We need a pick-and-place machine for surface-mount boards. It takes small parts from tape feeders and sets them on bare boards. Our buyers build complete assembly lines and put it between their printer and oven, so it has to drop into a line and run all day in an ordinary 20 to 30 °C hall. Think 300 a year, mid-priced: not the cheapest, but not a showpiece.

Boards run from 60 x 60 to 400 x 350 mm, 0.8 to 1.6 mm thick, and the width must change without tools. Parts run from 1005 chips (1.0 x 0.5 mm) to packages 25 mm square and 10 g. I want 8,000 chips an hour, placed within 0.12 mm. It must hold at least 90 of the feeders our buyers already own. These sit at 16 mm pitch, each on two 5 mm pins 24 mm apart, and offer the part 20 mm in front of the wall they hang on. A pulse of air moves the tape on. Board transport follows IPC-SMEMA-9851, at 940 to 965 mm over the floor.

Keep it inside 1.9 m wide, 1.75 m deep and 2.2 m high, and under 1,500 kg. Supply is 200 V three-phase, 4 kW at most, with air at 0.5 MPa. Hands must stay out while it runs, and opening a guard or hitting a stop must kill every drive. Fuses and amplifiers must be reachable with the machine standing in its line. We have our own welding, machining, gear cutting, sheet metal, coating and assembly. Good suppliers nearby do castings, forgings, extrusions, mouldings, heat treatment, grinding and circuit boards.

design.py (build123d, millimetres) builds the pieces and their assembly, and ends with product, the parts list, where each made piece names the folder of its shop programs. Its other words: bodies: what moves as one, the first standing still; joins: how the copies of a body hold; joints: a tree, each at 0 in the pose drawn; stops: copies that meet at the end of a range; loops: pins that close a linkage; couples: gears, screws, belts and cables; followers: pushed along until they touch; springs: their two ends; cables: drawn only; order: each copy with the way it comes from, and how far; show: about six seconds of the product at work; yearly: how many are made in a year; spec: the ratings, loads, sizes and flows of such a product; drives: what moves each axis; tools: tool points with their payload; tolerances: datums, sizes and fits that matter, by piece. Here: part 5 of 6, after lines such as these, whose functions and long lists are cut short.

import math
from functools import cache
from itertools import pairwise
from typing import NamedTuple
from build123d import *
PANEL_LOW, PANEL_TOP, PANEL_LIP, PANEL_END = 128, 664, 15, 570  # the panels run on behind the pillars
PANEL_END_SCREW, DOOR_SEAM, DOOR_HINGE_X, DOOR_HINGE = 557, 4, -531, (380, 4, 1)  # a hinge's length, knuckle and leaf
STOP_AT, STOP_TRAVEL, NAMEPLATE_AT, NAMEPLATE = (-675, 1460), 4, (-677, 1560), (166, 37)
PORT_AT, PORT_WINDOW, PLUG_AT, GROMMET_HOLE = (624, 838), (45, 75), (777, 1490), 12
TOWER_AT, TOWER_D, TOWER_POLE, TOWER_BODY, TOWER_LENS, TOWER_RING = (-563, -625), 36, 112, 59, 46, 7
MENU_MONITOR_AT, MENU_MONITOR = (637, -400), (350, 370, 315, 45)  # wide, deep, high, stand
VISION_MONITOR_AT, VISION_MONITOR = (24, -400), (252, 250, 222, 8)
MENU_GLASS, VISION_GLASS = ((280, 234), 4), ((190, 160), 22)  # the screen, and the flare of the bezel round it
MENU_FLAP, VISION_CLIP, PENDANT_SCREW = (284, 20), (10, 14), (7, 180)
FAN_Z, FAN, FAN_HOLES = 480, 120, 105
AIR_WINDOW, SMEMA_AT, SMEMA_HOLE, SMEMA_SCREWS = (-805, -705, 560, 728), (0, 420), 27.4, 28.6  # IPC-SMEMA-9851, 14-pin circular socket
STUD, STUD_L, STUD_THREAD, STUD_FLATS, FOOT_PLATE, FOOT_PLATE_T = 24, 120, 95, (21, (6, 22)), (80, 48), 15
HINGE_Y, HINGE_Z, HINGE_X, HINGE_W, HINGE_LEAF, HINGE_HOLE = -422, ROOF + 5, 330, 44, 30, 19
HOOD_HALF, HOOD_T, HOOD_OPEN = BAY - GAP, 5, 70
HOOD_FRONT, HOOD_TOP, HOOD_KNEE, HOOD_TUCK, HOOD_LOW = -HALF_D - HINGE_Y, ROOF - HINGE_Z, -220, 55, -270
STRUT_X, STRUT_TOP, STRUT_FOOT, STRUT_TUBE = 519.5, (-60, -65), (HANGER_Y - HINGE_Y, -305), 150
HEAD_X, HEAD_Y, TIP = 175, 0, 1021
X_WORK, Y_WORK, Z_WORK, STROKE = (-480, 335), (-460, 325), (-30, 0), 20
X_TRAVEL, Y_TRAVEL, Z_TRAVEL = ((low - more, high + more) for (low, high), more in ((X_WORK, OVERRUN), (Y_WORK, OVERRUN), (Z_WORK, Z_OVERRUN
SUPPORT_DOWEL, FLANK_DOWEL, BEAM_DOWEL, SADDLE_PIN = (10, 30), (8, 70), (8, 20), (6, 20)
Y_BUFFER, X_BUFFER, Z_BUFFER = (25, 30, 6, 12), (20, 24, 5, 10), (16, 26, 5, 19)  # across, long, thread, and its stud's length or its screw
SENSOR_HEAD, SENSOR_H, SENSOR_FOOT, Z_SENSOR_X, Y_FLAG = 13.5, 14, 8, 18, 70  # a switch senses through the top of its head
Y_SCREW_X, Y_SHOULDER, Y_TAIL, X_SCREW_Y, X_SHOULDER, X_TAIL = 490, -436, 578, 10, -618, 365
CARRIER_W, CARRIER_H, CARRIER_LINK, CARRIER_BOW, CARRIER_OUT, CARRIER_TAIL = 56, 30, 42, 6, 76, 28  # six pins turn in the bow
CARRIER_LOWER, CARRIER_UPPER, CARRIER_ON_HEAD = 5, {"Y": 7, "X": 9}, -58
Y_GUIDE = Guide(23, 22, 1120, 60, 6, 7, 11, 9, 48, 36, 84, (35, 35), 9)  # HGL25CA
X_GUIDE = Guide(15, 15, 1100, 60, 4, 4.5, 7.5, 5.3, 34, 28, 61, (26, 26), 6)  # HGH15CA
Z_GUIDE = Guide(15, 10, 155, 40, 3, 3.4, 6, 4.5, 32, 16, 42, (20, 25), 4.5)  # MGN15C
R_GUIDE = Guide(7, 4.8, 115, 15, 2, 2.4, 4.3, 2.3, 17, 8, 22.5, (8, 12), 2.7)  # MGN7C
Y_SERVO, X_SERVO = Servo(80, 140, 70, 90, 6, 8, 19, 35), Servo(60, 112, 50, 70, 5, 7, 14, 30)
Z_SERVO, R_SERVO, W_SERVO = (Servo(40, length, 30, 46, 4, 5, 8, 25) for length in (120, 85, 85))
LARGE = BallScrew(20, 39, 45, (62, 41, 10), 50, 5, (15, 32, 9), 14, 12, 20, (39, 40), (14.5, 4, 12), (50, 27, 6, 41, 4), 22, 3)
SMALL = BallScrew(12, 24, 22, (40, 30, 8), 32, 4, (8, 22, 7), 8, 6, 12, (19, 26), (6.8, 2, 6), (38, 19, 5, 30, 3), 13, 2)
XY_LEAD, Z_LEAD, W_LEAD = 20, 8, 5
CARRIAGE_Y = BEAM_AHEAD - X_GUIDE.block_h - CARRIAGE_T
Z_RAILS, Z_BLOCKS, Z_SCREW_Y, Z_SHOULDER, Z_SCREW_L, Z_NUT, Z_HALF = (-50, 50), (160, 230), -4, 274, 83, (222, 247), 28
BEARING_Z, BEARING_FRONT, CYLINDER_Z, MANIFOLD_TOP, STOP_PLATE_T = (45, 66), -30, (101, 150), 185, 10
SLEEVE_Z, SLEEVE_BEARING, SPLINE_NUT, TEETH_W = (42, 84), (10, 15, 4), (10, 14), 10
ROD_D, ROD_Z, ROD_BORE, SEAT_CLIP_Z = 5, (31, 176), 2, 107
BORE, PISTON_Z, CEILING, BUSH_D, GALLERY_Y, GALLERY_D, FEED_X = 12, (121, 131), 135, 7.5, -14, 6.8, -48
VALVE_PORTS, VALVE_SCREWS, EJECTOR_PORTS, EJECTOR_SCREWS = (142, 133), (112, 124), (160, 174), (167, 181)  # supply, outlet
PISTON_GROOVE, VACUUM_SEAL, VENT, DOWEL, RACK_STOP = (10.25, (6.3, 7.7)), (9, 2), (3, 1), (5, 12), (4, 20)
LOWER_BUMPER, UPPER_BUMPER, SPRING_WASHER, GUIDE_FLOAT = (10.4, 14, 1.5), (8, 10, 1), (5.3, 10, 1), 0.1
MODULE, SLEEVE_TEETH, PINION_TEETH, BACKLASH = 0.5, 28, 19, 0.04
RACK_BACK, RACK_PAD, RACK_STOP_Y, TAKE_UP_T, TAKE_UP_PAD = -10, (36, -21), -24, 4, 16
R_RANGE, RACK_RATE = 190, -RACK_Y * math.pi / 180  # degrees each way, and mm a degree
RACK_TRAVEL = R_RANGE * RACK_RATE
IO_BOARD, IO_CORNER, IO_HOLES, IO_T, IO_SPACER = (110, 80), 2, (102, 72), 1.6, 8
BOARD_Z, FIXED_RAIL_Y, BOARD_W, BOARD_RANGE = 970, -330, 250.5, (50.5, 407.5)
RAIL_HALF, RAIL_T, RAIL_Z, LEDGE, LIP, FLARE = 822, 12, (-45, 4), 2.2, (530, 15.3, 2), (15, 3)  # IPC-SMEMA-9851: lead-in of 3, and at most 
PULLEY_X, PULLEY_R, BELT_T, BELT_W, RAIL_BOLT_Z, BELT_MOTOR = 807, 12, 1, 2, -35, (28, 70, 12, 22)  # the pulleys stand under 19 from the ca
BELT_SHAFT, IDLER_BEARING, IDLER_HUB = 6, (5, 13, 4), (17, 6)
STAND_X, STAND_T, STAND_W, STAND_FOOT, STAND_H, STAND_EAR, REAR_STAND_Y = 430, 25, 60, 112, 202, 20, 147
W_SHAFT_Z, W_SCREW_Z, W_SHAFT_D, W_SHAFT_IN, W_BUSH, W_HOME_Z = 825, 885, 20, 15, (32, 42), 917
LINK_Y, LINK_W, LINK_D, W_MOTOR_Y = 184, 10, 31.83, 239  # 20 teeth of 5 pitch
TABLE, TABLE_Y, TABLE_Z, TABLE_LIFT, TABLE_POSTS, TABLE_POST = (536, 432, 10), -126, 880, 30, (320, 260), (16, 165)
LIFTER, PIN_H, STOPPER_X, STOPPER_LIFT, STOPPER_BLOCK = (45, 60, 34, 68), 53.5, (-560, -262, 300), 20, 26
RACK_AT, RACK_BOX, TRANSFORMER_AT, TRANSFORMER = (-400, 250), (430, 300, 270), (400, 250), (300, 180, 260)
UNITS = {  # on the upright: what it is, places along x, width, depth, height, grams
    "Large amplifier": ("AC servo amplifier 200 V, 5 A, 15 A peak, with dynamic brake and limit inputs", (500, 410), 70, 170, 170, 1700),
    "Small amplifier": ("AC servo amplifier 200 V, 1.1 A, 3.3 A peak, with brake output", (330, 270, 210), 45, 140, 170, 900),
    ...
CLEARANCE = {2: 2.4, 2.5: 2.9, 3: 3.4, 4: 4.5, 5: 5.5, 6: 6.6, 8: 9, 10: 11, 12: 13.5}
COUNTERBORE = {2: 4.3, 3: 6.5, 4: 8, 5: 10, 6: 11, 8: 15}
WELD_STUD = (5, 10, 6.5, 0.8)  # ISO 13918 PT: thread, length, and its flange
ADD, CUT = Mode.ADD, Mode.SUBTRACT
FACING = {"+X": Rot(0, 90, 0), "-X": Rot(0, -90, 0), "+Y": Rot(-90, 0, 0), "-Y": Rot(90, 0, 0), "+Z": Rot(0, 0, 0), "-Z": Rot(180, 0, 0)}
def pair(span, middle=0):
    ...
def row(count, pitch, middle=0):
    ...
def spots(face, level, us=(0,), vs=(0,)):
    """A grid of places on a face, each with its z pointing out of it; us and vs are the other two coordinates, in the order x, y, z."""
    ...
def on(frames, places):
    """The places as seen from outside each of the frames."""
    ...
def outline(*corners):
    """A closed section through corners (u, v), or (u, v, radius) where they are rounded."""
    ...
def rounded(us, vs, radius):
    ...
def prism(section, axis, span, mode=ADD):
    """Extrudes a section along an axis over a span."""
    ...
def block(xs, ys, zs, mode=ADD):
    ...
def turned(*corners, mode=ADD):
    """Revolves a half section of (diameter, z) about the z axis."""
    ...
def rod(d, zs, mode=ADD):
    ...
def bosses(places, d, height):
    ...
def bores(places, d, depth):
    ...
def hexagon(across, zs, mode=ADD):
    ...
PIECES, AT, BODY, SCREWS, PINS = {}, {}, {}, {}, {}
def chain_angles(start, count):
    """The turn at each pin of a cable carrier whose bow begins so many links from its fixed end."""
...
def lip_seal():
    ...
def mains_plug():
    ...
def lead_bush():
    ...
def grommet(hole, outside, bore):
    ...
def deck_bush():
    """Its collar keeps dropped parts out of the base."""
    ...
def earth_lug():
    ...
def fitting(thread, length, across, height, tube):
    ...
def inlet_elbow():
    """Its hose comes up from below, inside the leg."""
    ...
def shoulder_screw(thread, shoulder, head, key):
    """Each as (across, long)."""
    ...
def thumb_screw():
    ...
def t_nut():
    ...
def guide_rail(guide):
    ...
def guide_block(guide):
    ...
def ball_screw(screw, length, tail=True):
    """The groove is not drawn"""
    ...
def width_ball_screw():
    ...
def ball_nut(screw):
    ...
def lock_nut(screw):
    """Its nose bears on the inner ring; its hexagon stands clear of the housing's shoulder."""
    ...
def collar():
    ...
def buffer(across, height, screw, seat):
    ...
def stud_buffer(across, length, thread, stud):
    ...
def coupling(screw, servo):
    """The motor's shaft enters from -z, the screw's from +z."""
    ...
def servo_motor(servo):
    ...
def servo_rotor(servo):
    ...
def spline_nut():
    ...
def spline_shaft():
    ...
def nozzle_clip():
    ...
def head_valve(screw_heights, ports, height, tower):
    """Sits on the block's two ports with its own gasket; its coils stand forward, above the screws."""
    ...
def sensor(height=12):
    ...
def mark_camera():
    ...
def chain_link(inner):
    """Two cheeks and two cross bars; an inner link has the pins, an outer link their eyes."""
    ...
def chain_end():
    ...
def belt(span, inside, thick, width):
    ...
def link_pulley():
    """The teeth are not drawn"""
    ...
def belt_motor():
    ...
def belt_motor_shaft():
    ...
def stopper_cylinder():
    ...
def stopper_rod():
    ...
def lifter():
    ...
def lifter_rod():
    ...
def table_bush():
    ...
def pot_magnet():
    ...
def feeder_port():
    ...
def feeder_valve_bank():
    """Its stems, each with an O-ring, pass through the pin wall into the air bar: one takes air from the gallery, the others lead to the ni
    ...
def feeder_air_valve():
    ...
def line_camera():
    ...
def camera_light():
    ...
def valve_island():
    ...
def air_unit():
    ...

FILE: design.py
# ================================================================ bought units: electrics and controls
def panel_unit(name):
    _, _, width, depth, height, _ = UNITS[name]
    with BuildPart() as p:
        block(pair(width), (-3, 0), pair(height + 32))
        block(pair(width), (-depth, 0), pair(height))
        for z in pair(height * 0.55):  # keyed sockets
            block(pair(width / 2), (-depth - 10, -depth), pair(height / 4, z))
        if depth > 120:
            for y in row(6, 12, -depth / 2):  # cooling slots
                block(pair(width - 16), pair(5, y), (height / 2 - 4, height / 2), CUT)
        bores(spots("-Y", -3, [0], pair(height + 16)), CLEARANCE[4], 3)
    return p.part


def floor_feet(width, depth):
    block(pair(width + 44), pair(depth), (0, 4))
    bores(spots("+Z", 4, pair(width + 24), pair(depth - 40)), CLEARANCE[5], 4)


def controller():
    width, depth, height = RACK_BOX
    with BuildPart() as p:
        floor_feet(width, depth)
        block(pair(width), pair(depth), (0, height))
        for x in row(8, 48):  # card fronts, each with its socket
            block(pair(44, x), (depth / 2, depth / 2 + 3), (15, height - 15))
            block(pair(14, x), (depth / 2, depth / 2 + 14), (height - 110, height - 50))
    return p.part


def transformer():
    width, depth, height = TRANSFORMER
    with BuildPart() as p:
        floor_feet(width, depth)
        block(pair(width - 20), pair(depth / 2), (0, height))
        for x in row(3, width / 3):
            prism(rounded(pair(width / 3 - 6, x), pair(depth - 20), 25), "Z", (55, height - 55))
    return p.part


def fan():
    with BuildPart() as p:
        prism(rounded(pair(FAN), pair(FAN), 5), "Z", (0, 38))
        rod(FAN - 6, (0, 38), CUT)
        rod(45, (2, 38))
        with PolarLocations(FAN / 4, 5):
            Box(FAN / 2 - 2, 4, 38, align=(Align.CENTER, Align.CENTER, Align.MIN))
        bores(FAN_SPOTS, 4, 10)
    return p.part


def hinge_leaf(side):
    """side 1 is the fixed leaf with the pin, -1 the flap."""
    knuckles = [(-HINGE_W / 2, -8), (8, HINGE_W / 2)] if side > 0 else [pair(15.8)]
    with BuildPart() as p:
        block(pair(HINGE_W), (side * 5.5, side * HINGE_LEAF), (HOOD_TOP, HOOD_TOP + 3))
        for a, b in knuckles:
            block((a, b), (side * 2, side * 6), (HOOD_TOP, HOOD_TOP + 3))
            bosses(spots("+X", a), 9.8, b - a)
        if side > 0:
            bosses(spots("+X", -HINGE_W / 2), 5, HINGE_W)
        else:
            bores(spots("+X", HINGE_W / 2), 5.1, HINGE_W)
        bores(spots("+Z", HOOD_TOP + 3, pair(26), [side * HINGE_HOLE]), CLEARANCE[5], 3)
    return p.part


def door_hinge():
    length, knuckle, leaf = DOOR_HINGE
    with BuildPart() as p:
        bosses([Pos(0, -knuckle / 2, -length / 2)], knuckle, length)
        for side in (-1, 1):
            block((side * DOOR_SEAM / 2, side * (DOOR_SEAM / 2 - leaf)), (-knuckle / 2, PANEL_LIP), pair(length))
    return p.part


def smema_socket():
    with BuildPart() as p:
        prism(rounded(pair(36), pair(36), 3), "Z", (-5, 0))
        turned((0, -22), (24, -22), (24, 0), (SMEMA_HOLE - 0.4, 0), (SMEMA_HOLE - 0.4, 12), (22, 12), (22, 2), (0, 2))
        bores(SMEMA_HOLES, 3, 5)
    return p.part


def strut_tube():
    with BuildPart() as p:
        turned((0, 0), (8, 0), (8, 8), (15, 10), (15, STRUT_TUBE), (0, STRUT_TUBE))
        rod(13, (14, STRUT_TUBE - 6), CUT)
        rod(6.1, (14, STRUT_TUBE), CUT)
        bosses(spots("+X", STRUT_EYE - 19.9), 14, 19.8)
        bores(spots("+X", STRUT_EYE), 8.1, 20)
    return p.part


def strut_rod():
    with BuildPart() as p:
        rod(12.9, (14, STRUT_TUBE - 6 - STRUT_STROKE))
        rod(6, (14, STRUT_SHUT))
        bosses(spots("+X", 0.1 - STRUT_EYE, [0], [STRUT_SHUT]), 14, 19.8)
        bores(spots("-X", -STRUT_EYE, [0], [STRUT_SHUT]), 8.1, 20)
    return p.part


def button_way(places):
    bores(places, 20.1, 3)
    bores(on(places, [Pos(0, 0, -2)]), 22.1, 1 + STOP_TRAVEL)


def stop_switch():
    with BuildPart() as p:
        turned((0, -50), (20, -50), (20, -14), (22, -14), (22, 0), (30, 0), (30, 8), (24, 12), (0, 12))
        button_way(spots("+Z", 12))
    return p.part


def mushroom():
    with BuildPart() as p:
        turned((0, -3), (22, -3), (22, -2), (20, -2), (20, 8), (42, 10), (42, 20, 4), (0, 23))
    return p.part


def isolator():
    with BuildPart() as p:
        block(pair(62), pair(62), (-55, 0))
        bores(ISOLATOR_HOLES, 4, 10)
    return p.part


def isolator_front():
    with BuildPart() as p:
        prism(rounded(pair(72), pair(72), 5), "Z", (0, 8))
        rod(8.1, (0, 8), CUT)
        block((-2, 14), (-14, 2), (0, 4.1), CUT)  # a quarter turn for the handle's nose
        bores(on(ISOLATOR_HOLES, [Pos(0, 0, 8)]), CLEARANCE[4], 8)
        bores(on(ISOLATOR_HOLES, [Pos(0, 0, 8)]), COUNTERBORE[4], 4)
    return p.part


def isolator_handle():
    with BuildPart() as p:
        turned((0, 0), (8, 0), (8, 8), (46, 8), (44, 15), (0, 15))
        prism(rounded((-22, 30), pair(12), 4), "Z", (12, 32))
        block((0, 12), pair(4), (0, 4))
    return p.part


def gland():
    with BuildPart() as p:
        rod(20, (-10, 0))
        hexagon(25, (0, 5))
        turned((0, 0), (23, 0), (23, 20, 4), (0, 20))
        rod(12, (-10, 20), CUT)
    return p.part


def keyboard():
    with BuildPart() as p:
        prism(outline((-72, 0), (72, 0), (72, 22, 3), (-72, 11, 3)), "X", pair(304))
        with Locations(Pos(0, 0, 16.5) * Rot(4.4, 0, 0)):
            with GridLocations(19, 19, 15, 6):
                Box(16, 16, 8)
    return p.part


def pendant():
    with BuildPart() as p:
        prism(outline((0, 0), (12, 0, 4), (25, 150, 100), (25, 260, 6), (0, 260)), "Y", pair(116))
        bores(PENDANT_HOLES, 4, 8)
        button_way(PENDANT_STOP)
        bores(spots("-Y", -58, [PENDANT_SCREW[0]], [PENDANT_SCREW[1]]), 8, 3)  # a screw of its case, sunk in the edge
        bosses(spots("-Y", -55, [PENDANT_SCREW[0]], [PENDANT_SCREW[1]]), 5.5, 2)
    return p.part


def tower_pole():
    with BuildPart() as p:
        prism(rounded(pair(26), pair(46), 10), "Z", (0, 3))
        rod(17, (0, TOWER_POLE))
        rod(11, (0, TOWER_POLE), CUT)
        bores(spots("+Z", 3, [0], pair(34)), CLEARANCE[4], 3)
    return p.part


def tower_tier(height, taper=0):
    with BuildPart() as p:
        turned((0, 0), *([(20, 0), (TOWER_D, taper)] if taper else [(TOWER_D, 0)]), (TOWER_D, height), (0, height))
    return p.part


def monitor(size, glass, funnel, flap=None, clip_=None):
    """A tube monitor: bezel, tapering back and stand. glass is the visible screen's width and height."""
    wide, deep, high, stand = size
    middle = stand + high / 2
    with BuildPart() as p:
        prism(rounded(pair(wide), pair(high, middle), 8), "Y", (0, 0.45 * deep))
        loft([Plane.XZ.offset(-0.45 * deep) * rounded(pair(wide), pair(high, middle), 8), Plane.XZ.offset(-deep) * rounded(pair(0.75 * wide), (stand, stand + 0.8 * high), 16)])
        with Locations((0, 0.45 * deep, 0)):
            Cone(0.33 * wide, 0.27 * wide, stand + 1, align=(Align.CENTER, Align.CENTER, Align.MIN))
        loft([Plane.XZ.offset(-y) * rounded(pair(glass[0] + 2 * grow), pair(glass[1] + 2 * grow, middle), 5) for y, grow in ((0, funnel), (funnel + 6, 0))], mode=CUT)
        for x in row(9, wide / 14):  # vents
            block(pair(6, x), (0.2 * deep, 0.4 * deep), (stand + high - 2, stand + high), CUT)
        if flap:  # the seam round the controls' flap
            for less, mode in ((0, CUT), (2, ADD)):
                prism(rounded(pair(flap[0] - less), pair(flap[1] - less, stand + 5 + flap[1] / 2), 2), "Y", (0, 1.5), mode)
        if clip_:  # three clips for a glare filter
            rim_x, rim_z = (v / 2 + funnel for v in glass)
            block(pair(clip_[0]), (0, 3), (middle + rim_z - clip_[1], middle + rim_z + 1))
            for side in (-1, 1):
                block((side * (rim_x - clip_[0]), side * (rim_x + 1)), (0, 3), pair(clip_[1], middle))
    return p.part


def monitor_screen(size, glass, funnel):
    with BuildPart() as p:
        loft([Plane.XZ.offset(-y) * rounded(pair(glass[0] - less), pair(glass[1] - less, size[3] + size[2] / 2), 5) for y, less in ((funnel + 6, 0), (funnel + 2, 14))])
    return p.part


def pad():
    with BuildPart() as p:
        turned((0, 0), (10, 0), (8.4, -3), (0, -3))
    return p.part

def placed(name, piece):
    return [place * piece for place in AT[name]]


if __name__ == "__main__":
    assembly = Compound(children=[
        *placed("Lower long rail", make_lower_long_rail()),  # Lower long rail
        *placed("Upper long rail", make_upper_long_rail()),  # Upper long rail
        *placed("Lower cross rail", make_lower_cross_rail()),  # Lower cross rail
        *placed("Upper cross rail", make_upper_cross_rail()),  # Upper cross rail
        *placed("Corner leg", make_corner_leg()),  # Corner leg
        *placed("Middle leg", make_middle_leg()),  # Middle leg
        *placed("Deck", make_deck()),  # Deck
        *placed("Deck bush", deck_bush()),  # Deck bush
        *placed("Foot plate", make_foot_plate()),  # Foot plate
        *placed("Foot", make_foot()),  # Foot
        *placed("Foot stud", make_foot_stud()),  # Foot stud
        *placed("Foot nut", hex_nut(STUD, 36, 21.5)),  # Foot nut
        *placed("Y support", make_y_support()),  # Y support
        *placed("Support bolt", fastener("Support bolt")),  # Support bolt
        *placed("Support dowel", dowel(*SUPPORT_DOWEL)),  # Support dowel
        *placed("Y rail", guide_rail(Y_GUIDE)),  # Y rail
        *placed("Y rail screw", fastener("Y rail screw")),  # Y rail screw
        *placed("Y block", guide_block(Y_GUIDE)),  # Y block
        *placed("Y stop block", make_y_stop_block()),  # Y stop block
        *placed("Y stop bolt", fastener("Y stop bolt")),  # Y stop bolt
        *placed("Y buffer", stud_buffer(*Y_BUFFER)),  # Y buffer
        *placed("Saddle", make_saddle()),  # Saddle
        *placed("Saddle screw", fastener("Saddle screw")),  # Saddle screw
        *placed("Beam screw", fastener("Beam screw")),  # Beam screw
        *placed("Beam dowel", dowel(*BEAM_DOWEL)),  # Beam dowel
        *placed("Saddle pin", dowel(*SADDLE_PIN)),  # Saddle pin
        *placed("Y housing", make_y_housing()),  # Y housing
        *placed("Y tail plate", make_y_tail_plate()),  # Y tail plate
        *placed("Y housing screw", fastener("Y housing screw")),  # Y housing screw
        *placed("Y tail screw", fastener("Y tail screw")),  # Y tail screw
        *placed("Flank dowel", dowel(*FLANK_DOWEL)),  # Flank dowel
        *placed("Beam", make_beam()),  # Beam
        *placed("X rail", guide_rail(X_GUIDE)),  # X rail
        *placed("X rail screw", fastener("X rail screw")),  # X rail screw
        *placed("X block", guide_block(X_GUIDE)),  # X block
        *placed("X stop block", make_x_stop_block()),  # X stop block
        *placed("X stop bolt", fastener("X stop bolt")),  # X stop bolt
        *placed("X buffer", stud_buffer(*X_BUFFER)),  # X buffer
        *placed("X bearing block", make_x_bearing_block()),  # X bearing block
        *placed("X tail block", make_x_tail_block()),  # X tail block
        *placed("X block bolt", fastener("X block bolt")),  # X block bolt
        *placed("X block dowel", dowel(*DOWEL)),  # X block dowel
        *placed("X motor plate", make_x_motor_plate()),  # X motor plate
        *placed("Motor plate screw", fastener("Motor plate screw")),  # Motor plate screw
        *placed("Carriage", make_carriage()),  # Carriage
        *placed("Carriage screw", fastener("Carriage screw")),  # Carriage screw
        *placed("X striker", make_x_striker()),  # X striker
        *placed("Striker screw", fastener("Striker screw")),  # Striker screw
        *placed("X nut block", make_x_nut_block()),  # X nut block
        *placed("Nut block screw", fastener("Nut block screw")),  # Nut block screw
        *placed("Z rail", guide_rail(Z_GUIDE)),  # Z rail
        *placed("Z rail screw", fastener("Z rail screw")),  # Z rail screw
        *placed("Z block", guide_block(Z_GUIDE)),  # Z block
        *placed("Z buffer", buffer(*Z_BUFFER)),  # Z buffer
        *placed("Z buffer screw", fastener("Z buffer screw")),  # Z buffer screw
        *placed("Z slide", make_z_slide()),  # Z slide
        *placed("Slide screw", fastener("Slide screw")),  # Slide screw
        *placed("Z housing", make_z_housing()),  # Z housing
        *placed("Z housing screw", fastener("Z housing screw")),  # Z housing screw
        *placed("Z nut block", make_z_nut_block()),  # Z nut block
        *placed("Z nut block screw", fastener("Z nut block screw")),  # Z nut block screw
        *placed("Y ball screw", ball_screw(LARGE, Y_TAIL - Y_SHOULDER)),  # Y ball screw
        *placed("Y ball nut", ball_nut(LARGE)),  # Y ball nut
        *placed("Y nut screw", fastener("Y nut screw")),  # Y nut screw
        *placed("Y thrust outer ring", outer_ring(*LARGE.bearing)),  # Y thrust outer ring
        *placed("Y thrust inner ring", inner_ring(*LARGE.bearing)),  # Y thrust inner ring
        *placed("Y lock nut", lock_nut(LARGE)),  # Y lock nut
        *placed("Y retainer screw", fastener("Y retainer screw")),  # Y retainer screw
        *placed("Y coupling", coupling(LARGE, Y_SERVO)),  # Y coupling
        *placed("Y coupling screw", fastener("Y coupling screw")),  # Y coupling screw
        *placed("Y motor", servo_motor(Y_SERVO)),  # Y motor
        *placed("Y rotor", servo_rotor(Y_SERVO)),  # Y rotor
        *placed("Y motor screw", fastener("Y motor screw")),  # Y motor screw
        *placed("X ball screw", ball_screw(LARGE, X_TAIL - X_SHOULDER)),  # X ball screw
        *placed("X ball nut", ball_nut(LARGE)),  # X ball nut
        *placed("X nut screw", fastener("X nut screw")),  # X nut screw
        *placed("X thrust outer ring", outer_ring(*LARGE.bearing)),  # X thrust outer ring
        *placed("X thrust inner ring", inner_ring(*LARGE.bearing)),  # X thrust inner ring
        *placed("X lock nut", lock_nut(LARGE)),  # X lock nut
        *placed("X retainer screw", fastener("X retainer screw")),  # X retainer screw
        *placed("X coupling", coupling(LARGE, X_SERVO)),  # X coupling
        *placed("X coupling screw", fastener("X coupling screw")),  # X coupling screw
        *placed("X motor", servo_motor(X_SERVO)),  # X motor
        *placed("X rotor", servo_rotor(X_SERVO)),  # X rotor
        *placed("X motor screw", fastener("X motor screw")),  # X motor screw
        *placed("Z ball screw", ball_screw(SMALL, Z_SCREW_L, tail=False)),  # Z ball screw
        *placed("Z ball nut", ball_nut(SMALL)),  # Z ball nut
        *placed("Z nut screw", fastener("Z nut screw")),  # Z nut screw
        *placed("Z thrust outer ring", outer_ring(*SMALL.bearing)),  # Z thrust outer ring
        *placed("Z thrust inner ring", inner_ring(*SMALL.bearing)),  # Z thrust inner ring
        *placed("Z lock nut", lock_nut(SMALL)),  # Z lock nut
        *placed("Z retainer screw", fastener("Z retainer screw")),  # Z retainer screw
        *placed("Z coupling", coupling(SMALL, Z_SERVO)),  # Z coupling
        *placed("Z coupling screw", fastener("Z coupling screw")),  # Z coupling screw
        *placed("Z motor", servo_motor(Z_SERVO)),  # Z motor
        *placed("Z rotor", servo_rotor(Z_SERVO)),  # Z rotor
        *placed("Z motor screw", fastener("Z motor screw")),  # Z motor screw
        *placed("Retainer", make_retainer()),  # Retainer
        *placed("Z retainer", make_z_retainer()),  # Z retainer
        *placed("Tail outer ring", outer_ring(*LARGE.bearing)),  # Tail outer ring
        *placed("Tail inner ring", inner_ring(*LARGE.bearing)),  # Tail inner ring
        *placed("Tail circlip", clip(14.3, 19, 1, 3)),  # Tail circlip
        *placed("Bearing block", make_bearing_block()),  # Bearing block
        *placed("Cylinder block", make_cylinder_block()),  # Cylinder block
        *placed("Stop plate", make_stop_plate()),  # Stop plate
        *placed("Lower bumper", ring(*LOWER_BUMPER)),  # Lower bumper
        *placed("Upper bumper", ring(*UPPER_BUMPER)),  # Upper bumper
        *placed("Manifold", make_manifold()),  # Manifold
        *placed("Bearing block screw", fastener("Bearing block screw")),  # Bearing block screw
        *placed("Cylinder block screw", fastener("Cylinder block screw")),  # Cylinder block screw
        *placed("Stop plate screw", fastener("Stop plate screw")),  # Stop plate screw
        *placed("Manifold screw", fastener("Manifold screw")),  # Manifold screw
        *placed("Head dowel", dowel(*DOWEL)),  # Head dowel
        *placed("Sleeve outer ring", outer_ring(*SLEEVE_BEARING)),  # Sleeve outer ring
        *placed("Sleeve inner ring", inner_ring(*SLEEVE_BEARING)),  # Sleeve inner ring
        *placed("Sleeve", make_sleeve()),  # Sleeve
        *placed("Sleeve circlip", clip(9.6, 12.6, 1, 2)),  # Sleeve circlip
        *placed("Spline nut", spline_nut()),  # Spline nut
        *placed("Spline shaft", spline_shaft()),  # Spline shaft
        *placed("Seat clip", clip(3.2, 7, 0.6, 2.7)),  # Seat clip
        *placed("Lift clip", clip(3.2, 7, 0.6, 2.7)),  # Lift clip
        *placed("Piston", make_piston()),  # Piston
        *placed("Piston seal", o_ring(10, 1)),  # Piston seal
        *placed("Spring washer", ring(*SPRING_WASHER)),  # Spring washer
        *placed("Lift spring", make_lift_spring()),  # Lift spring
        *placed("Tip spring", make_tip_spring()),  # Tip spring
        *placed("Rod guide", make_rod_guide()),  # Rod guide
        *placed("Vacuum seal", lip_seal()),  # Vacuum seal
        *placed("Feed seal", o_ring(5, 1)),  # Feed seal
        *placed("Nozzle holder", make_nozzle_holder()),  # Nozzle holder
        *placed("Nozzle clip", nozzle_clip()),  # Nozzle clip
        *placed("Fine nozzle", make_fine_nozzle()),  # Fine nozzle
        *placed("Nozzle", make_nozzle()),  # Nozzle
        *placed("Wide nozzle", make_wide_nozzle()),  # Wide nozzle
        *placed("Gallery plug", fastener("Gallery plug")),  # Gallery plug
        *placed("Head air fitting", fitting(6, 5, 10, 16, 6)),  # Head air fitting
        *placed("Stroke valve", head_valve(VALVE_SCREWS, VALVE_PORTS, 36, 0)),  # Stroke valve
        *placed("Valve screw", fastener("Valve screw")),  # Valve screw
        *placed("Ejector", head_valve(EJECTOR_SCREWS, EJECTOR_PORTS, 44, 22)),  # Ejector
        *placed("Ejector screw", fastener("Ejector screw")),  # Ejector screw
        *placed("R rail", guide_rail(R_GUIDE)),  # R rail
        *placed("R rail screw", fastener("R rail screw")),  # R rail screw
        *placed("R block", guide_block(R_GUIDE)),  # R block
        *placed("Rack stop", dowel(*RACK_STOP)),  # Rack stop
        *placed("Rack", make_rack()),  # Rack
        *placed("Take-up rack", make_take_up_rack()),  # Take-up rack
        *placed("Rack spring", make_rack_spring()),  # Rack spring
        *placed("Take-up screw", shoulder_screw((2, 4), (3, TAKE_UP_T + 0.05), (5, 2), 1.5)),  # Take-up screw
        *placed("Rack screw", fastener("Rack screw")),  # Rack screw
        *placed("R bracket", make_r_bracket()),  # R bracket
        *placed("R bracket screw", fastener("R bracket screw")),  # R bracket screw
        *placed("R motor", servo_motor(R_SERVO)),  # R motor
        *placed("R rotor", servo_rotor(R_SERVO)),  # R rotor
        *placed("R motor screw", fastener("R motor screw")),  # R motor screw
        *placed("R pinion", make_r_pinion()),  # R pinion
        *placed("Pinion set screw", fastener("Pinion set screw")),  # Pinion set screw
        *placed("Mark camera", mark_camera()),  # Mark camera
        *placed("Camera screw", fastener("Camera screw")),  # Camera screw
        *placed("IO board", make_io_board()),  # IO board
        *placed("Board spacer", ring(3.2, 6, IO_SPACER)),  # Board spacer
        *placed("Board screw", fastener("Board screw")),  # Board screw
        *placed("Limit sensor", sensor(SENSOR_H)),  # Limit sensor
        *placed("Sensor screw", fastener("Sensor screw")),  # Sensor screw
        *placed("Sensor flag", make_sensor_flag()),  # Sensor flag
        *placed("Flag screw", fastener("Flag screw")),  # Flag screw
        *placed("Carrier tray", make_carrier_tray()),  # Carrier tray
        *placed("Tray screw", fastener("Tray screw")),  # Tray screw
        *placed("Carrier bracket", make_carrier_bracket()),  # Carrier bracket
        *placed("Bracket screw", fastener("Bracket screw")),  # Bracket screw
        *placed("Y inner link", chain_link(inner=True)),  # Y inner link
        *placed("Y outer link", chain_link(inner=False)),  # Y outer link
        *placed("Y chain end", chain_end()),  # Y chain end
        *placed("Y chain screw", fastener("Y chain screw")),  # Y chain screw
        *placed("X inner link", chain_link(inner=True)),  # X inner link
        *placed("X outer link", chain_link(inner=False)),  # X outer link
        *placed("X chain end", chain_end()),  # X chain end
        *placed("X chain screw", fastener("X chain screw")),  # X chain screw
        *placed("Conveyor rail", make_conveyor_rail()),  # Conveyor rail
        *placed("Clamp lip", make_clamp_lip()),  # Clamp lip
        *placed("Lip screw", fastener("Lip screw")),  # Lip screw
        *placed("Belt motor", belt_motor()),  # Belt motor
        *placed("Belt motor shaft", belt_motor_shaft()),  # Belt motor shaft
        *placed("Belt motor screw", fastener("Belt motor screw")),  # Belt motor screw
        *placed("Drive pulley", make_drive_pulley()),  # Drive pulley
        *placed("Pulley set screw", fastener("Pulley set screw")),  # Pulley set screw
        *placed("Idler pulley", make_idler_pulley()),  # Idler pulley
        *placed("Idler outer ring", outer_ring(*IDLER_BEARING)),  # Idler outer ring
        *placed("Idler inner ring", inner_ring(*IDLER_BEARING)),  # Idler inner ring
        *placed("Idler spacer", ring(5.1, 7.5, 1.5)),  # Idler spacer
        *placed("Idler screw", fastener("Idler screw")),  # Idler screw
        *placed("Conveyor belt", belt(2 * PULLEY_X, 2 * PULLEY_R, BELT_T, BELT_W)),  # Conveyor belt
        *placed("Clamp blade", make_clamp_blade()),  # Clamp blade
        *placed("Blade bush", make_blade_bush()),  # Blade bush
        *placed("Blade washer", ring(4.3, 9, 0.8)),  # Blade washer
        *placed("Blade screw", fastener("Blade screw")),  # Blade screw
        *placed("Conveyor stand", make_conveyor_stand()),  # Conveyor stand
        *placed("Width motor stand", make_width_motor_stand()),  # Width motor stand
        *placed("Stand screw", fastener("Stand screw")),  # Stand screw
        *placed("Rail slider", make_rail_slider()),  # Rail slider
        *placed("Rail bolt", fastener("Rail bolt")),  # Rail bolt
        *placed("Width shaft", make_width_shaft()),  # Width shaft
        *placed("Width shaft screw", fastener("Width shaft screw")),  # Width shaft screw
        *placed("Width bush", ring(W_SHAFT_D + 0.05, *W_BUSH)),  # Width bush
        *placed("Width collar", collar()),  # Width collar
        *placed("Width collar screw", fastener("Width collar screw")),  # Width collar screw
        *placed("Width ball screw", width_ball_screw()),  # Width ball screw
        *placed("Width ball nut", ball_nut(SMALL)),  # Width ball nut
        *placed("Width nut screw", fastener("Width nut screw")),  # Width nut screw
        *placed("Width outer ring", outer_ring(*SMALL.bearing)),  # Width outer ring
        *placed("Width inner ring", inner_ring(*SMALL.bearing)),  # Width inner ring
        *placed("Link pulley", link_pulley()),  # Link pulley
        *placed("Link set screw", fastener("Link set screw")),  # Link set screw
        *placed("Link belt", belt(2 * STAND_X, LINK_D, 2, LINK_W)),  # Link belt
        *placed("Width coupling", coupling(SMALL, W_SERVO)),  # Width coupling
        *placed("Width coupling screw", fastener("Width coupling screw")),  # Width coupling screw
        *placed("Width motor", servo_motor(W_SERVO)),  # Width motor
        *placed("Width rotor", servo_rotor(W_SERVO)),  # Width rotor
        *placed("Width motor screw", fastener("Width motor screw")),  # Width motor screw
        *placed("Stopper block", make_stopper_block()),  # Stopper block
        *placed("Stopper cylinder", stopper_cylinder()),  # Stopper cylinder
        *placed("Stopper rod", stopper_rod()),  # Stopper rod
        *placed("Stopper screw", fastener("Stopper screw")),  # Stopper screw
        *placed("Board sensor", sensor()),  # Board sensor
        *placed("Board sensor screw", fastener("Board sensor screw")),  # Board sensor screw
        *placed("Table", make_table()),  # Table
        *placed("Table post", make_table_post()),  # Table post
        *placed("Table bush", table_bush()),  # Table bush
        *placed("Table bush screw", fastener("Table bush screw")),  # Table bush screw
        *placed("Lifter", lifter()),  # Lifter
        *placed("Lifter rod", lifter_rod()),  # Lifter rod
        *placed("Lifter screw", fastener("Lifter screw")),  # Lifter screw
        *placed("Push rod", make_push_rod()),  # Push rod
        *placed("Table screw", fastener("Table screw")),  # Table screw
        *placed("Pin magnet", pot_magnet()),  # Pin magnet
        *placed("Backup pin", make_backup_pin()),  # Backup pin
        *placed("Pin slide", make_pin_slide()),  # Pin slide
        *placed("Locating pin", make_locating_pin()),  # Locating pin
        *placed("Slide nut", t_nut()),  # Slide nut
        *placed("Pin slide screw", fastener("Pin slide screw")),  # Pin slide screw
        *placed("Feeder cheek", make_feeder_cheek()),  # Feeder cheek
        *placed("Feeder base", make_feeder_base()),  # Feeder base
        *placed("Air bar", make_air_bar()),  # Air bar
        *placed("Pin wall", make_pin_wall()),  # Pin wall
        *placed("Feeder base screw", fastener("Feeder base screw")),  # Feeder base screw
        *placed("Cheek screw", fastener("Cheek screw")),  # Cheek screw
        *placed("Pin wall screw", fastener("Pin wall screw")),  # Pin wall screw
        *placed("Air bar screw", fastener("Air bar screw")),  # Air bar screw
        *placed("Feeder port", feeder_port()),  # Feeder port
        *placed("Air bar plug", fastener("Air bar plug")),  # Air bar plug
        *placed("Air bar elbow", fitting(12, 9, 17, 18, 8)),  # Air bar elbow
        *placed("Feeder valve bank", feeder_valve_bank()),  # Feeder valve bank
        *placed("Valve bank screw", fastener("Valve bank screw")),  # Valve bank screw
        *placed("Feeder air valve", feeder_air_valve()),  # Feeder air valve
        *placed("Air valve screw", fastener("Air valve screw")),  # Air valve screw
        *placed("Camera stand", make_camera_stand()),  # Camera stand
        *placed("Camera stand screw", fastener("Camera stand screw")),  # Camera stand screw
        *placed("Line camera", line_camera()),  # Line camera
        *placed("Camera light", camera_light()),  # Camera light
        *placed("Line camera screw", fastener("Line camera screw")),  # Line camera screw
        *placed("Reject box", make_reject_box()),  # Reject box
        *placed("Reject box screw", thumb_screw()),  # Reject box screw
        *placed("Valve island", valve_island()),  # Valve island
        *placed("Valve island screw", fastener("Valve island screw")),  # Valve island screw
        *placed("Floor plate", make_floor_plate()),  # Floor plate
        *placed("Floor screw", fastener("Floor screw")),  # Floor screw
        *placed("Upright", make_upright()),  # Upright
        *placed("Upright screw", fastener("Upright screw")),  # Upright screw
        *placed("Large amplifier", panel_unit("Large amplifier")),  # Large amplifier
        *placed("Small amplifier", panel_unit("Small amplifier")),  # Small amplifier
        *placed("Braking resistor", panel_unit("Braking resistor")),  # Braking resistor
        *placed("Valve supply", panel_unit("Valve supply")),  # Valve supply
        *placed("Logic supply", panel_unit("Logic supply")),  # Logic supply
        *placed("Contactor", panel_unit("Contactor")),  # Contactor
        *placed("Safety relay", panel_unit("Safety relay")),  # Safety relay
        *placed("Breaker", panel_unit("Breaker")),  # Breaker
        *placed("Branch breaker", panel_unit("Branch breaker")),  # Branch breaker
        *placed("Fuse block", panel_unit("Fuse block")),  # Fuse block
        *placed("Terminal block", panel_unit("Terminal block")),  # Terminal block
        *placed("Unit screw", fastener("Unit screw")),  # Unit screw
        *placed("Controller", controller()),  # Controller
        *placed("Transformer", transformer()),  # Transformer
        *placed("Floor unit screw", fastener("Floor unit screw")),  # Floor unit screw
        *placed("Air unit", air_unit()),  # Air unit
        *placed("Air unit screw", fastener("Air unit screw")),  # Air unit screw
        *placed("Air inlet", inlet_elbow()),  # Air inlet
        *placed("Canopy post", make_canopy_post()),  # Canopy post
        *placed("Post foot", make_post_foot()),  # Post foot
        *placed("Post screw", fastener("Post screw")),  # Post screw
        *placed("Outer roof rail", make_outer_roof_rail()),  # Outer roof rail
        *placed("Inner roof rail", make_inner_roof_rail()),  # Inner roof rail
        *placed("Hinge rail", make_hinge_rail()),  # Hinge rail
        *placed("Roof tie", make_roof_tie()),  # Roof tie
        *placed("Strut hanger", make_strut_hanger()),  # Strut hanger
        *placed("Hood rest", make_hood_rest()),  # Hood rest
        *placed("Hood pad", pad()),  # Hood pad
        *placed("Hood switch", sensor()),  # Hood switch
        *placed("Hood switch screw", fastener("Hood switch screw")),  # Hood switch screw
        *placed("Left pillar cover", make_left_pillar_cover()),  # Left pillar cover
        *placed("Right pillar cover", make_right_pillar_cover()),  # Right pillar cover
        *placed("Rear right pillar cover", make_rear_right_pillar_cover()),  # Rear right pillar cover
        *placed("Rear left pillar cover", make_rear_left_pillar_cover()),  # Rear left pillar cover
        *placed("Left leg cover", make_left_leg_cover()),  # Left leg cover
        *placed("Right leg cover", make_right_leg_cover()),  # Right leg cover
        *placed("Rear right leg cover", make_rear_right_leg_cover()),  # Rear right leg cover
        *placed("Rear left leg cover", make_rear_left_leg_cover()),  # Rear left leg cover
        *placed("Pillar side screw", fastener("Pillar side screw")),  # Pillar side screw
        *placed("Pillar top screw", fastener("Pillar top screw")),  # Pillar top screw
        *placed("Leg cover screw", fastener("Leg cover screw")),  # Leg cover screw
        *placed("Left upper side", make_left_upper_side()),  # Left upper side
        *placed("Right upper side", make_right_upper_side()),  # Right upper side
        *placed("Lower side", make_lower_side()),  # Lower side
        *placed("Side screw", fastener("Side screw")),  # Side screw
        *placed("SMEMA socket", smema_socket()),  # SMEMA socket
        *placed("SMEMA screw", fastener("SMEMA screw")),  # SMEMA screw
        *placed("Roof", make_roof()),  # Roof
        *placed("Roof screw", fastener("Roof screw")),  # Roof screw
        *placed("Sill cover", make_sill_cover()),  # Sill cover
        *placed("Sill cover screw", fastener("Sill cover screw")),  # Sill cover screw
        *placed("Sill strip", make_sill_strip()),  # Sill strip
        *placed("Sill screw", fastener("Sill screw")),  # Sill screw
        *placed("Left panel", make_left_panel()),  # Left panel
        *placed("Right panel", make_right_panel()),  # Right panel
        *placed("Filler strip", make_filler_strip()),  # Filler strip
        *placed("Hinge strip", make_hinge_strip()),  # Hinge strip
        *placed("Door hinge", door_hinge()),  # Door hinge
        *placed("Door switch", sensor()),  # Door switch
        *placed("Door switch screw", fastener("Door switch screw")),  # Door switch screw
        *placed("Rear panel", make_rear_panel()),  # Rear panel
        *placed("Panel screw", fastener("Panel screw")),  # Panel screw
        *placed("Fan", fan()),  # Fan
        *placed("Fan screw", fastener("Fan screw")),  # Fan screw
        *placed("Hood pane", make_hood_pane()),  # Hood pane
        *placed("Hood arm", make_hood_arm()),  # Hood arm
        *placed("Handle bar", make_handle_bar()),  # Handle bar
        *placed("Hinge bar", make_hinge_bar()),  # Hinge bar
        *placed("Hood frame screw", fastener("Hood frame screw")),  # Hood frame screw
        *placed("Pane screw", fastener("Pane screw")),  # Pane screw
        *placed("Handle", make_handle()),  # Handle
        *placed("Handle screw", fastener("Handle screw")),  # Handle screw
        *placed("Hinge leaf", hinge_leaf(1)),  # Hinge leaf
        *placed("Hinge flap", hinge_leaf(-1)),  # Hinge flap
        *placed("Hinge leaf screw", fastener("Hinge leaf screw")),  # Hinge leaf screw
        *placed("Hinge flap screw", fastener("Hinge flap screw")),  # Hinge flap screw
        *placed("Strut tube", strut_tube()),  # Strut tube
        *placed("Strut rod", strut_rod()),  # Strut rod
        *placed("Strut foot pin", shoulder_screw((6, 9), (8, 20), (13, 5.5), 4)),  # Strut foot pin
        *placed("Strut top pin", shoulder_screw((6, 9), (8, 20), (13, 5.5), 4)),  # Strut top pin
        *placed("Stop legend", ring(22.4, 70, 1)),  # Stop legend
        *placed("Stop switch", stop_switch()),  # Stop switch
        *placed("Stop mushroom", mushroom()),  # Stop mushroom
        *placed("Stop nut", ring(22, 30, 5)),  # Stop nut
        *placed("Nameplate", make_nameplate()),  # Nameplate
        *placed("Switch plate", make_switch_plate()),  # Switch plate
        *placed("Isolator", isolator()),  # Isolator
        *placed("Isolator front", isolator_front()),  # Isolator front
        *placed("Isolator handle", isolator_handle()),  # Isolator handle
        *placed("Isolator screw", fastener("Isolator screw")),  # Isolator screw
        *placed("Earth lug", earth_lug()),  # Earth lug
        *placed("Earth screw", fastener("Earth screw")),  # Earth screw
        *placed("Earth stud", dowel(5, 10)),  # Earth stud
        *placed("Cover stud", weld_stud(*WELD_STUD)),  # Cover stud
        *placed("Earth nut", hex_nut(5, 8, 4.7)),  # Earth nut
        *placed("Grommet", grommet(GROMMET_HOLE, 18, 5)),  # Grommet
        *placed("Roof grommet", grommet(30, 38, 22)),  # Roof grommet
        *placed("Tower bush", lead_bush()),  # Tower bush
        *placed("Mains plug", mains_plug()),  # Mains plug
        *placed("Mains gland", gland()),  # Mains gland
        *placed("Gland nut", hex_nut(20, 26, 5)),  # Gland nut
        *placed("Shelf bracket", make_shelf_bracket()),  # Shelf bracket
        *placed("Shelf", make_shelf()),  # Shelf
        *placed("Shelf backing", make_shelf_backing()),  # Shelf backing
        *placed("Shelf bracket screw", fastener("Shelf bracket screw")),  # Shelf bracket screw
        *placed("Shelf screw", fastener("Shelf screw")),  # Shelf screw
        *placed("Keyboard", keyboard()),  # Keyboard
        *placed("Pendant", pendant()),  # Pendant
        *placed("Pendant button", mushroom()),  # Pendant button
        *placed("Pendant screw", fastener("Pendant screw")),  # Pendant screw
        *placed("Tower pole", tower_pole()),  # Tower pole
        *placed("Tower body", tower_tier(TOWER_BODY, 6)),  # Tower body
        *placed("Green lens", tower_tier(TOWER_LENS)),  # Green lens
        *placed("Amber lens", tower_tier(TOWER_LENS)),  # Amber lens
        *placed("Red lens", tower_tier(TOWER_LENS)),  # Red lens
        *placed("Tower ring", tower_tier(TOWER_RING)),  # Tower ring
        *placed("Tower screw", fastener("Tower screw")),  # Tower screw
        *placed("Menu monitor", monitor(MENU_MONITOR, *MENU_GLASS, flap=MENU_FLAP)),  # Menu monitor
        *placed("Menu screen", monitor_screen(MENU_MONITOR, *MENU_GLASS)),  # Menu screen
        *placed("Vision monitor", monitor(VISION_MONITOR, *VISION_GLASS, clip_=VISION_CLIP)),  # Vision monitor
        *placed("Vision screen", monitor_screen(VISION_MONITOR, *VISION_GLASS)),  # Vision screen
    ])

# ================================================================ bodies and joins
def copies(*names, only=None):
    """The copies of these pieces; only picks some by their numbers."""
    return [f"{name}-{k}" for name in names for k in range(1, len(AT[name]) + 1) if only is None or k in only]


def place_of(copy):
    name, _, number = copy.rpartition("-")
    return AT[name][int(number) - 1]


def body_of(copy):
    name, _, number = copy.rpartition("-")
    return BODY[name][int(number) - 1]


def joined(how, name, *others):
    """Joins each copy of a piece to the nearest copy of the others on its own body."""
    def nearest(copy):
        return min((c for c in copies(*others) if body_of(c) == body_of(copy)), key=lambda c: (place_of(c).position - place_of(copy).position).length)
    return [[copy, nearest(copy), how] for copy in copies(name)]


BODIES = {"frame": []}
for copy in copies(*PIECES):
    BODIES.setdefault(body_of(copy), []).append(copy)

JOINS = [  # MIG fillets on base and canopy; switch plate, shelf backing and door hinges are spot welded
    *[[cross, long, "weld"] for ring in ("Lower", "Upper") for cross in copies(f"{ring} cross rail") for long in copies(f"{ring} long rail")],
    *[join for leg in ("Corner leg", "Middle leg") for ring in ("Lower", "Upper") for join in joined("weld", leg, f"{ring} long rail")],
    *joined("weld", "Upper long rail", "Deck"), *joined("weld", "Upper cross rail", "Deck"), *joined("weld", "Foot plate", "Lower long rail"),
    *joined("weld", "Canopy post", "Post foot"), *joined("weld", "Canopy post", "Outer roof rail"), *joined("weld", "Roof tie", "Outer roof rail"), *joined("weld", "Roof tie", "Inner roof rail"),
    *[[hinge, inner, "weld"] for hinge in copies("Hinge rail") for inner in copies("Inner roof rail")],
    *joined("weld", "Strut hanger", "Inner roof rail"), *joined("weld", "Hood rest", "Strut hanger"),
    *joined("weld", "Switch plate", "Right pillar cover"), *joined("weld", "Shelf backing", "Right pillar cover"),
    *[[f"Door hinge-{k}", f"{sheet}-1", "weld"] for k, sheets in enumerate((("Left panel", "Hinge strip"), ("Right panel", "Filler strip")), 1) for sheet in sheets],
    *[[stud, cover, "weld"] for stud, cover in zip(copies("Cover stud"), BONDED_COVERS)],
    *joined("press", "Support dowel", "Deck"), *joined("press", "Flank dowel", "Y support"), *joined("press", "Beam dowel", "Saddle"), *joined("press", "Saddle pin", "Saddle"), *joined("press", "X block dowel", "Beam"),
    *joined("press", "Foot stud", "Foot"), *joined("press", "Earth stud", "Switch plate"),
    *[join for axis in "YXZ" for shaft in ("ball screw", "rotor") for join in joined("clamp", f"{axis} coupling", f"{axis} {shaft}")],
    *joined("press", "Tail inner ring", "Y ball screw", "X ball screw"), *joined("snap", "Tail circlip", "Y ball screw", "X ball screw"),
    *joined("press", "Head dowel", "Z slide"), *joined("press", "Rack stop", "Bearing block"), *joined("glue", "Rod guide", "Cylinder block"), *joined("glue", "Upper bumper", "Rod guide"),
    *joined("glue", "Sleeve outer ring", "Bearing block"), *joined("press", "Sleeve inner ring", "Sleeve"), *joined("glue", "Spline nut", "Sleeve"), *joined("snap", "Sleeve circlip", "Sleeve"),
    *joined("snap", "Seat clip", "Spline shaft"), *joined("snap", "Lift clip", "Spline shaft"), *joined("clamp", "Nozzle clip", "Nozzle holder"),
    *[join for name in NOZZLE_KINDS for join in joined("snap", name, "Nozzle clip")], *joined("press", "Vacuum seal", "Manifold"),
    *joined("press", "Idler outer ring", "Idler pulley"), *joined("press", "Width bush", "Rail slider"), *joined("clamp", "Width collar", "Width shaft"),
    *joined("press", "Width outer ring", "Conveyor stand"), *joined("press", "Width inner ring", "Width ball screw"),
    *joined("clamp", "Width coupling", "Width ball screw"), *joined("clamp", "Width coupling", "Width rotor"), *joined("magnet", "Pin magnet", "Table"), *joined("glue", "Locating pin", "Pin slide"),
    *joined("glue", "Hood pad", "Hood rest"), *joined("glue", "Nameplate", "Left pillar cover"),
    *joined("snap", "Roof grommet", "Roof"), *joined("snap", "Deck bush", "Deck"), *joined("press", "Tower bush", "Inner roof rail"),
    *[[grommet, sheet, "snap"] for grommet, sheet in zip(copies("Grommet"), ("Right pillar cover-1", "Switch plate-1", "Right leg cover-1", "Left pillar cover-1"))],
    *joined("rests", "Keyboard", "Shelf"), *joined("rests", "Menu monitor", "Roof"), *joined("rests", "Vision monitor", "Roof"),
]

# ================================================================ joints
X, Y, Z = (1, 0, 0), (0, 1, 0), (0, 0, 1)
LEFT, FRONT, BELOW = (-1, 0, 0), (0, -1, 0), (0, 0, -1)


def axis_of(place):
    return [round(v, 6) for v in (place * Pos(0, 0, 1)).position - place.position]


def joint(name, kind, parent, child, place, axis=None, span=None, **more):
    return {"name": name, "type": kind, "on": parent, "moves": child, "at": list(place.position), "axis": axis or axis_of(place), **({"range": list(span)} if span else {}), **more}


Y_RANGE, X_RANGE, W_RANGE = [y - HEAD_Y for y in Y_TRAVEL], [x - HEAD_X for x in X_TRAVEL], [w - BOARD_W for w in BOARD_RANGE]
STOP_BUTTONS = list(zip(copies("Stop mushroom", "Pendant button"), copies("Stop switch", "Pendant")))

JOINTS = [
    joint("Y", "slide", "frame", "beam", AT["Y block"][2] * Pos(0, 0, 15), Y, Y_RANGE), joint("Y screw", "hinge", "frame", "Y screw", Y_AXIS),
    joint("X", "slide", "beam", "head", BEAM * Pos(HEAD_X, -10, 0), X, X_RANGE), joint("X screw", "hinge", "beam", "X screw", X_AXIS),
    joint("Z", "slide", "head", "lift", HEAD * Pos(0, CARRIAGE_Y - 8, sum(Z_BLOCKS) / 2), Z, Z_TRAVEL), joint("Z screw", "hinge", "head", "Z screw", Z_AXIS),
    *[joint("R" if k == 1 else f"R {k}", "hinge", "lift", sleeve, place, Z, (-R_RANGE, R_RANGE)) for k, sleeve, place in zip(EIGHT, SLEEVES, spindles(BEARING_Z[1]))],
    joint("rack", "slide", "lift", "rack", R_SEAT, X, (-RACK_TRAVEL, RACK_TRAVEL)), joint("R pinion", "hinge", "lift", "R pinion", R_FLANGE, Z),
    *[joint(f"stroke {k}", "slide", "lift", piston, place, Z, (-STROKE, 0)) for k, piston, place in zip(EIGHT, PISTONS, spindles(PISTON_Z[0]))],
    *[joint(rod_, "slide", sleeve, rod_, place, Z, (-STROKE, 0)) for sleeve, rod_, place in zip(SLEEVES, RODS, spindles(SLEEVE_Z[1]))],
    *[joint(link, "hinge", before, link, place, axis_of(place * FACING["-Y"]), (-0.5 - angle, 180 / CARRIER_BOW - angle), limp=True) for axis, links in CHAINS.items()
      for before, (link, place), angle in zip([BODY[f"{axis} chain end"][0], *links], links.items(), chain_angles(CARRIER_LOWER, len(links)))],
    joint("width", "slide", "frame", "rear rail", AT["Width bush"][1], Y, W_RANGE), *[joint(name, "hinge", "frame", name, place) for name, place in zip(W_BODIES, W_AXES)],
    *[joint(name, "hinge", rail, name, place) for names, places in ((DRIVERS, DRIVE_AXLES), (IDLERS, IDLE_AXLES)) for name, rail, place in zip(names, RAIL_BODIES, places)],
    joint("push-up", "slide", "frame", "table", LIFTER_SEAT, Z, (0, TABLE_LIFT)),
    *[joint(name, "slide", rail, name, place, Z, (0, BLADE_LIFT)) for name, rail, place in zip(BLADE_BODIES, RAIL_BODIES, AT["Clamp blade"])],
    *[joint(name, "slide", "frame", name, place, Z, (0, STOPPER_LIFT)) for name, place in zip(STOPPERS, AT["Stopper rod"])],
    *[joint(name, "hinge", "frame", name, place, way, (0, HOOD_OPEN), holds_by=[f"Strut tube-{k}", f"Strut rod-{k}"]) for name, place, way, k in zip(HOOD_BODIES, HOODS, (LEFT, X), (1, 3))],
    *[joint(tube, "hinge", "frame", tube, place, X) for tube, place in zip(STRUT_TUBES, STRUTS)],
    *[joint(rod_, "slide", tube, rod_, place, None, (0, STRUT_STROKE)) for tube, rod_, place in zip(STRUT_TUBES, STRUT_RODS, STRUTS)],
    joint("isolator", "hinge", "frame", "isolator handle", AT["Isolator handle"][0], None, (-90, 0), holds_by=["Isolator front-1", "Isolator handle-1"]),
    *[joint(body_of(button), "slide", "frame", body_of(button), place_of(button), None, (-STOP_TRAVEL, 0), holds_by=[button, case]) for button, case in STOP_BUTTONS],
]
LOOPS = [{"between": [rod_, hood], "at": list((place * Pos(0, 0, STRUT_SHUT)).position), "axis": X} for rod_, hood, place in zip(STRUT_RODS, BODY["Strut top pin"], STRUTS)]
LOOPS += [{"between": [list(CHAINS[axis])[-1], BODY[f"{axis} chain end"][1]], "at": list(end.position), "axis": axis_of(end * FACING["+Y"])} for axis, (_, end) in CHAIN_ENDS.items()]
FOLLOWERS = [{"joint": rod_, "between": [f"Lift clip-{k}", f"Piston-{k}"], "toward": -1} for k, rod_ in zip(EIGHT, RODS)]  # the tip spring gives when a nozzle lands
FOLLOWERS += [{"joint": name, "between": [f"Clamp blade-{k}", "Table-1"], "toward": -1} for k, name in enumerate(BLADE_BODIES, 1)]


def stop(name, at, *between):
    return {"joint": name, "at": at, "between": between}


STOPS = [
    stop("Y", Y_RANGE[0], "Saddle-2", "Y buffer-3"), stop("Y", Y_RANGE[1], "Saddle-2", "Y buffer-4"),
    stop("X", X_RANGE[0], "X striker-1", "X buffer-1"), stop("X", X_RANGE[1], "X striker-1", "X buffer-2"),
    *[stop("Z", at, "Z slide-1", "Z buffer-1") for at in Z_TRAVEL],
    stop("rack", -RACK_TRAVEL, "Rack-1", "Rack stop-1"), stop("rack", RACK_TRAVEL, "Rack-1", "Rack stop-2"),
    *[s for k in EIGHT for s in (stop(f"stroke {k}", -STROKE, f"Piston-{k}", f"Lower bumper-{k}"), stop(f"stroke {k}", 0, f"Piston-{k}", f"Upper bumper-{k}"))],
    stop("width", W_RANGE[0], "Rail slider-1", "Width collar-1"), stop("width", W_RANGE[1], "Rail slider-1", "Width collar-3"),
    *[stop("push-up", at, "Lifter rod-1", "Lifter-1") for at in (0, TABLE_LIFT)],
    *[s for k, name in enumerate(BLADE_BODIES, 1) for s in (stop(name, 0, f"Clamp blade-{k}", f"Blade bush-{2 * k}"), stop(name, BLADE_LIFT, f"Clamp blade-{k}", f"Clamp lip-{k}"))],
    *[stop(name, at, f"Stopper rod-{k}", f"Stopper cylinder-{k}") for k, name in enumerate(STOPPERS, 1) for at in (0, STOPPER_LIFT)],
    *[s for name, k in zip(HOOD_BODIES, (1, 3)) for s in (stop(name, 0, f"Hood arm-{k}", f"Hood pad-{k}"), stop(name, HOOD_OPEN, f"Strut rod-{k}", f"Strut tube-{k}"))],
    *[stop("isolator", at, "Isolator handle-1", "Isolator front-1") for at in (-90, 0)],
    *[stop(body_of(button), at, button, case) for button, case in STOP_BUTTONS for at in (-STOP_TRAVEL, 0)],
]
COUPLES = [
    *[{"follows": f"{axis} screw", "drive": axis, "ratio": -360 / lead, "between": [f"{axis} ball screw-1", f"{axis} ball nut-1"], "unit": True} for axis, lead in (("Y", XY_LEAD), ("X", XY_LEAD), ("Z", -Z_LEAD))],
    {"follows": "rack", "drive": "R", "ratio": RACK_RATE, "between": ["Rack-1", "Sleeve-1"]},
    *[{"follows": f"R {k}", "drive": "rack", "ratio": 1 / RACK_RATE, "between": [f"Sleeve-{k}", "Rack-1"]} for k in EIGHT[1:]],
    {"follows": "R pinion", "drive": "rack", "ratio": SLEEVE_TEETH / PINION_TEETH / RACK_RATE, "between": ["R pinion-1", "Rack-1"]},
    {"follows": W_BODIES[1], "drive": "width", "ratio": -360 / W_LEAD, "between": ["Width ball screw-2", "Width ball nut-2"], "unit": True},
    {"follows": W_BODIES[0], "drive": W_BODIES[1], "between": ["Link pulley-2", "Link pulley-1"], "belt": "Link belt-1"},
    *[{"follows": idler, "drive": driver, "between": [f"Drive pulley-{k}", f"Idler pulley-{k}"], "belt": f"Conveyor belt-{k}"} for k, driver, idler in zip((1, 2), DRIVERS, IDLERS)],
]
SPRINGS = [{"copy": f"{name}-{k}", "from": [lower, list(low.position)], "to": [piston, list(high.position)]}
           for name, seats_, z in (("Lift spring", SLEEVES, LIFT_SEAT_Z), ("Tip spring", RODS, SEAT_CLIP_Z))
           for k, lower, piston, low, high in zip(EIGHT, seats_, PISTONS, spindles(z), spindles(PISTON_Z[0]))]


def thrust(torque, lead):
    """What a ball screw makes of a motor's torque, at nine tenths efficiency."""
    return round(0.9 * 2 * math.pi * torque / lead * 1000)


def air_force(bore, rod_d=0):
    return round(0.5 * math.pi * (bore**2 - rod_d**2) / 4)


def drive(name, by, rated, speed, overload=3, **more):
    return {"joint": name, "by": by, "rated": rated, "peak": round(overload * rated, 2), "speed": speed, **more}


DRIVES = [  # within 150 of its front or left end, Y or X is held to 1000 mm/s, below the whip of its screw
    drive("Y", ["Y motor-1", "Y rotor-1"], thrust(2.4, XY_LEAD), 1500), drive("X", ["X motor-1", "X rotor-1"], thrust(1.3, XY_LEAD), 1500),
    drive("Z", ["Z motor-1", "Z rotor-1"], thrust(0.32, Z_LEAD), 300, brake=True), drive("R", ["R motor-1", "R rotor-1"], round(0.9 * 0.32 * SLEEVE_TEETH / PINION_TEETH, 2), 1200),
    *[drive(f"stroke {k}", ["Cylinder block-1", f"Piston-{k}"], air_force(BORE, ROD_D), 700, 1) for k in EIGHT],
    drive("width", ["Width motor-1", "Width rotor-1"], thrust(0.32, W_LEAD), 100), drive("push-up", ["Lifter-1", "Lifter rod-1"], air_force(32), 50, 1),
    *[drive(name, [f"Belt motor-{k}", f"Belt motor shaft-{k}"], 0.3, 1900, 1.5) for k, name in enumerate(DRIVERS, 1)],
    *[drive(name, [f"Stopper cylinder-{k}", f"Stopper rod-{k}"], air_force(10), 200, 1) for k, name in enumerate(STOPPERS, 1)],
]


# ================================================================ order of assembly
def put(way, travel, *names, only=None):
    """One step for each piece named: all its copies come the same way."""
    return [{"put": [name] if name.startswith("@") else copies(name, only=only), "from": way, "travel": travel} for name in names]


def unit(way, travel, *names, only=None):
    """The parts of bought units, which go in together."""
    return [{"put": copies(*names, only=only), "from": way, "travel": travel}]


def start(name, number=1):
    return [{"put": [f"{name}-{number}"]}]


def along(travel, *names, only=None, sense=1):
    """Each copy comes along its own z axis."""
    steps = []
    for name in names:
        ways = {}
        for copy in copies(name, only=only):
            ways.setdefault(tuple(sense * v + 0.0 for v in axis_of(place_of(copy))), []).append(copy)
        steps += [{"put": found, "from": way, "travel": travel} for way, found in ways.items()]
    return steps


def screw_in(*names, only=None):
    return [step for name in names for step in along(SCREWS[name].length + SCREWS[name].sunk + 2, name, only=only)]


def reach_in(name, way, only):
    """Screws that are brought in sideways before they are driven."""
    return [{"put": step["put"], "path": [[v * (step["travel"] + LEDGE) for v in step["from"]], way]} for step in screw_in(name, only=only)]


def sprung(how, name, only=None):
    return [{"put": copies(name, only=only), "in_place": how}]


def group(name, *steps):
    return [{"group": name, "steps": [step for some in steps for step in some]}]


def share(name, k, parts=2):
    """The numbers of the k-th equal share of a piece's copies."""
    count = len(AT[name]) // parts
    return range((k - 1) * count + 1, k * count + 1)


def thrust_group(axis, housing, way):
    """A housing with its pair of bearings under their retainer."""
    return group(f"{axis} thrust bearing", start(housing), *[unit(way, 30, f"{axis} thrust outer ring", f"{axis} thrust inner ring", only=[k]) for k in (2, 1)],
                 put(way, 20, "Z retainer" if axis == "Z" else "Retainer", only=[2 if axis == "X" else 1]), screw_in(f"{axis} retainer screw"))


def earth_order(k):
    return along(10, "Earth lug", only=[k]) + screw_in("Earth screw", only=[k])


def cover_earth(cover):
    k = BONDED_COVERS.index(cover) + 1
    return along(15, "Cover stud", only=[k]) + along(15, "Earth lug", only=[k + 4]) + along(15, "Earth nut", only=[k + 1])


def base_order():
    return [*start("Lower long rail"), *put(Z, 120, "Lower cross rail"), *put(Y, 50, "Lower long rail", only=[2]), *put(BELOW, 30, "Foot plate"), *put(Z, 50, "Corner leg", "Middle leg", "Upper long rail"),
            *put(Z, 120, "Upper cross rail", "Deck"), *put(BELOW, 30, "Foot nut"), *put(BELOW, 110, "Foot stud", "Foot"), *put(Z, 30, "Deck bush", "Support dowel"), *earth_order(2)]
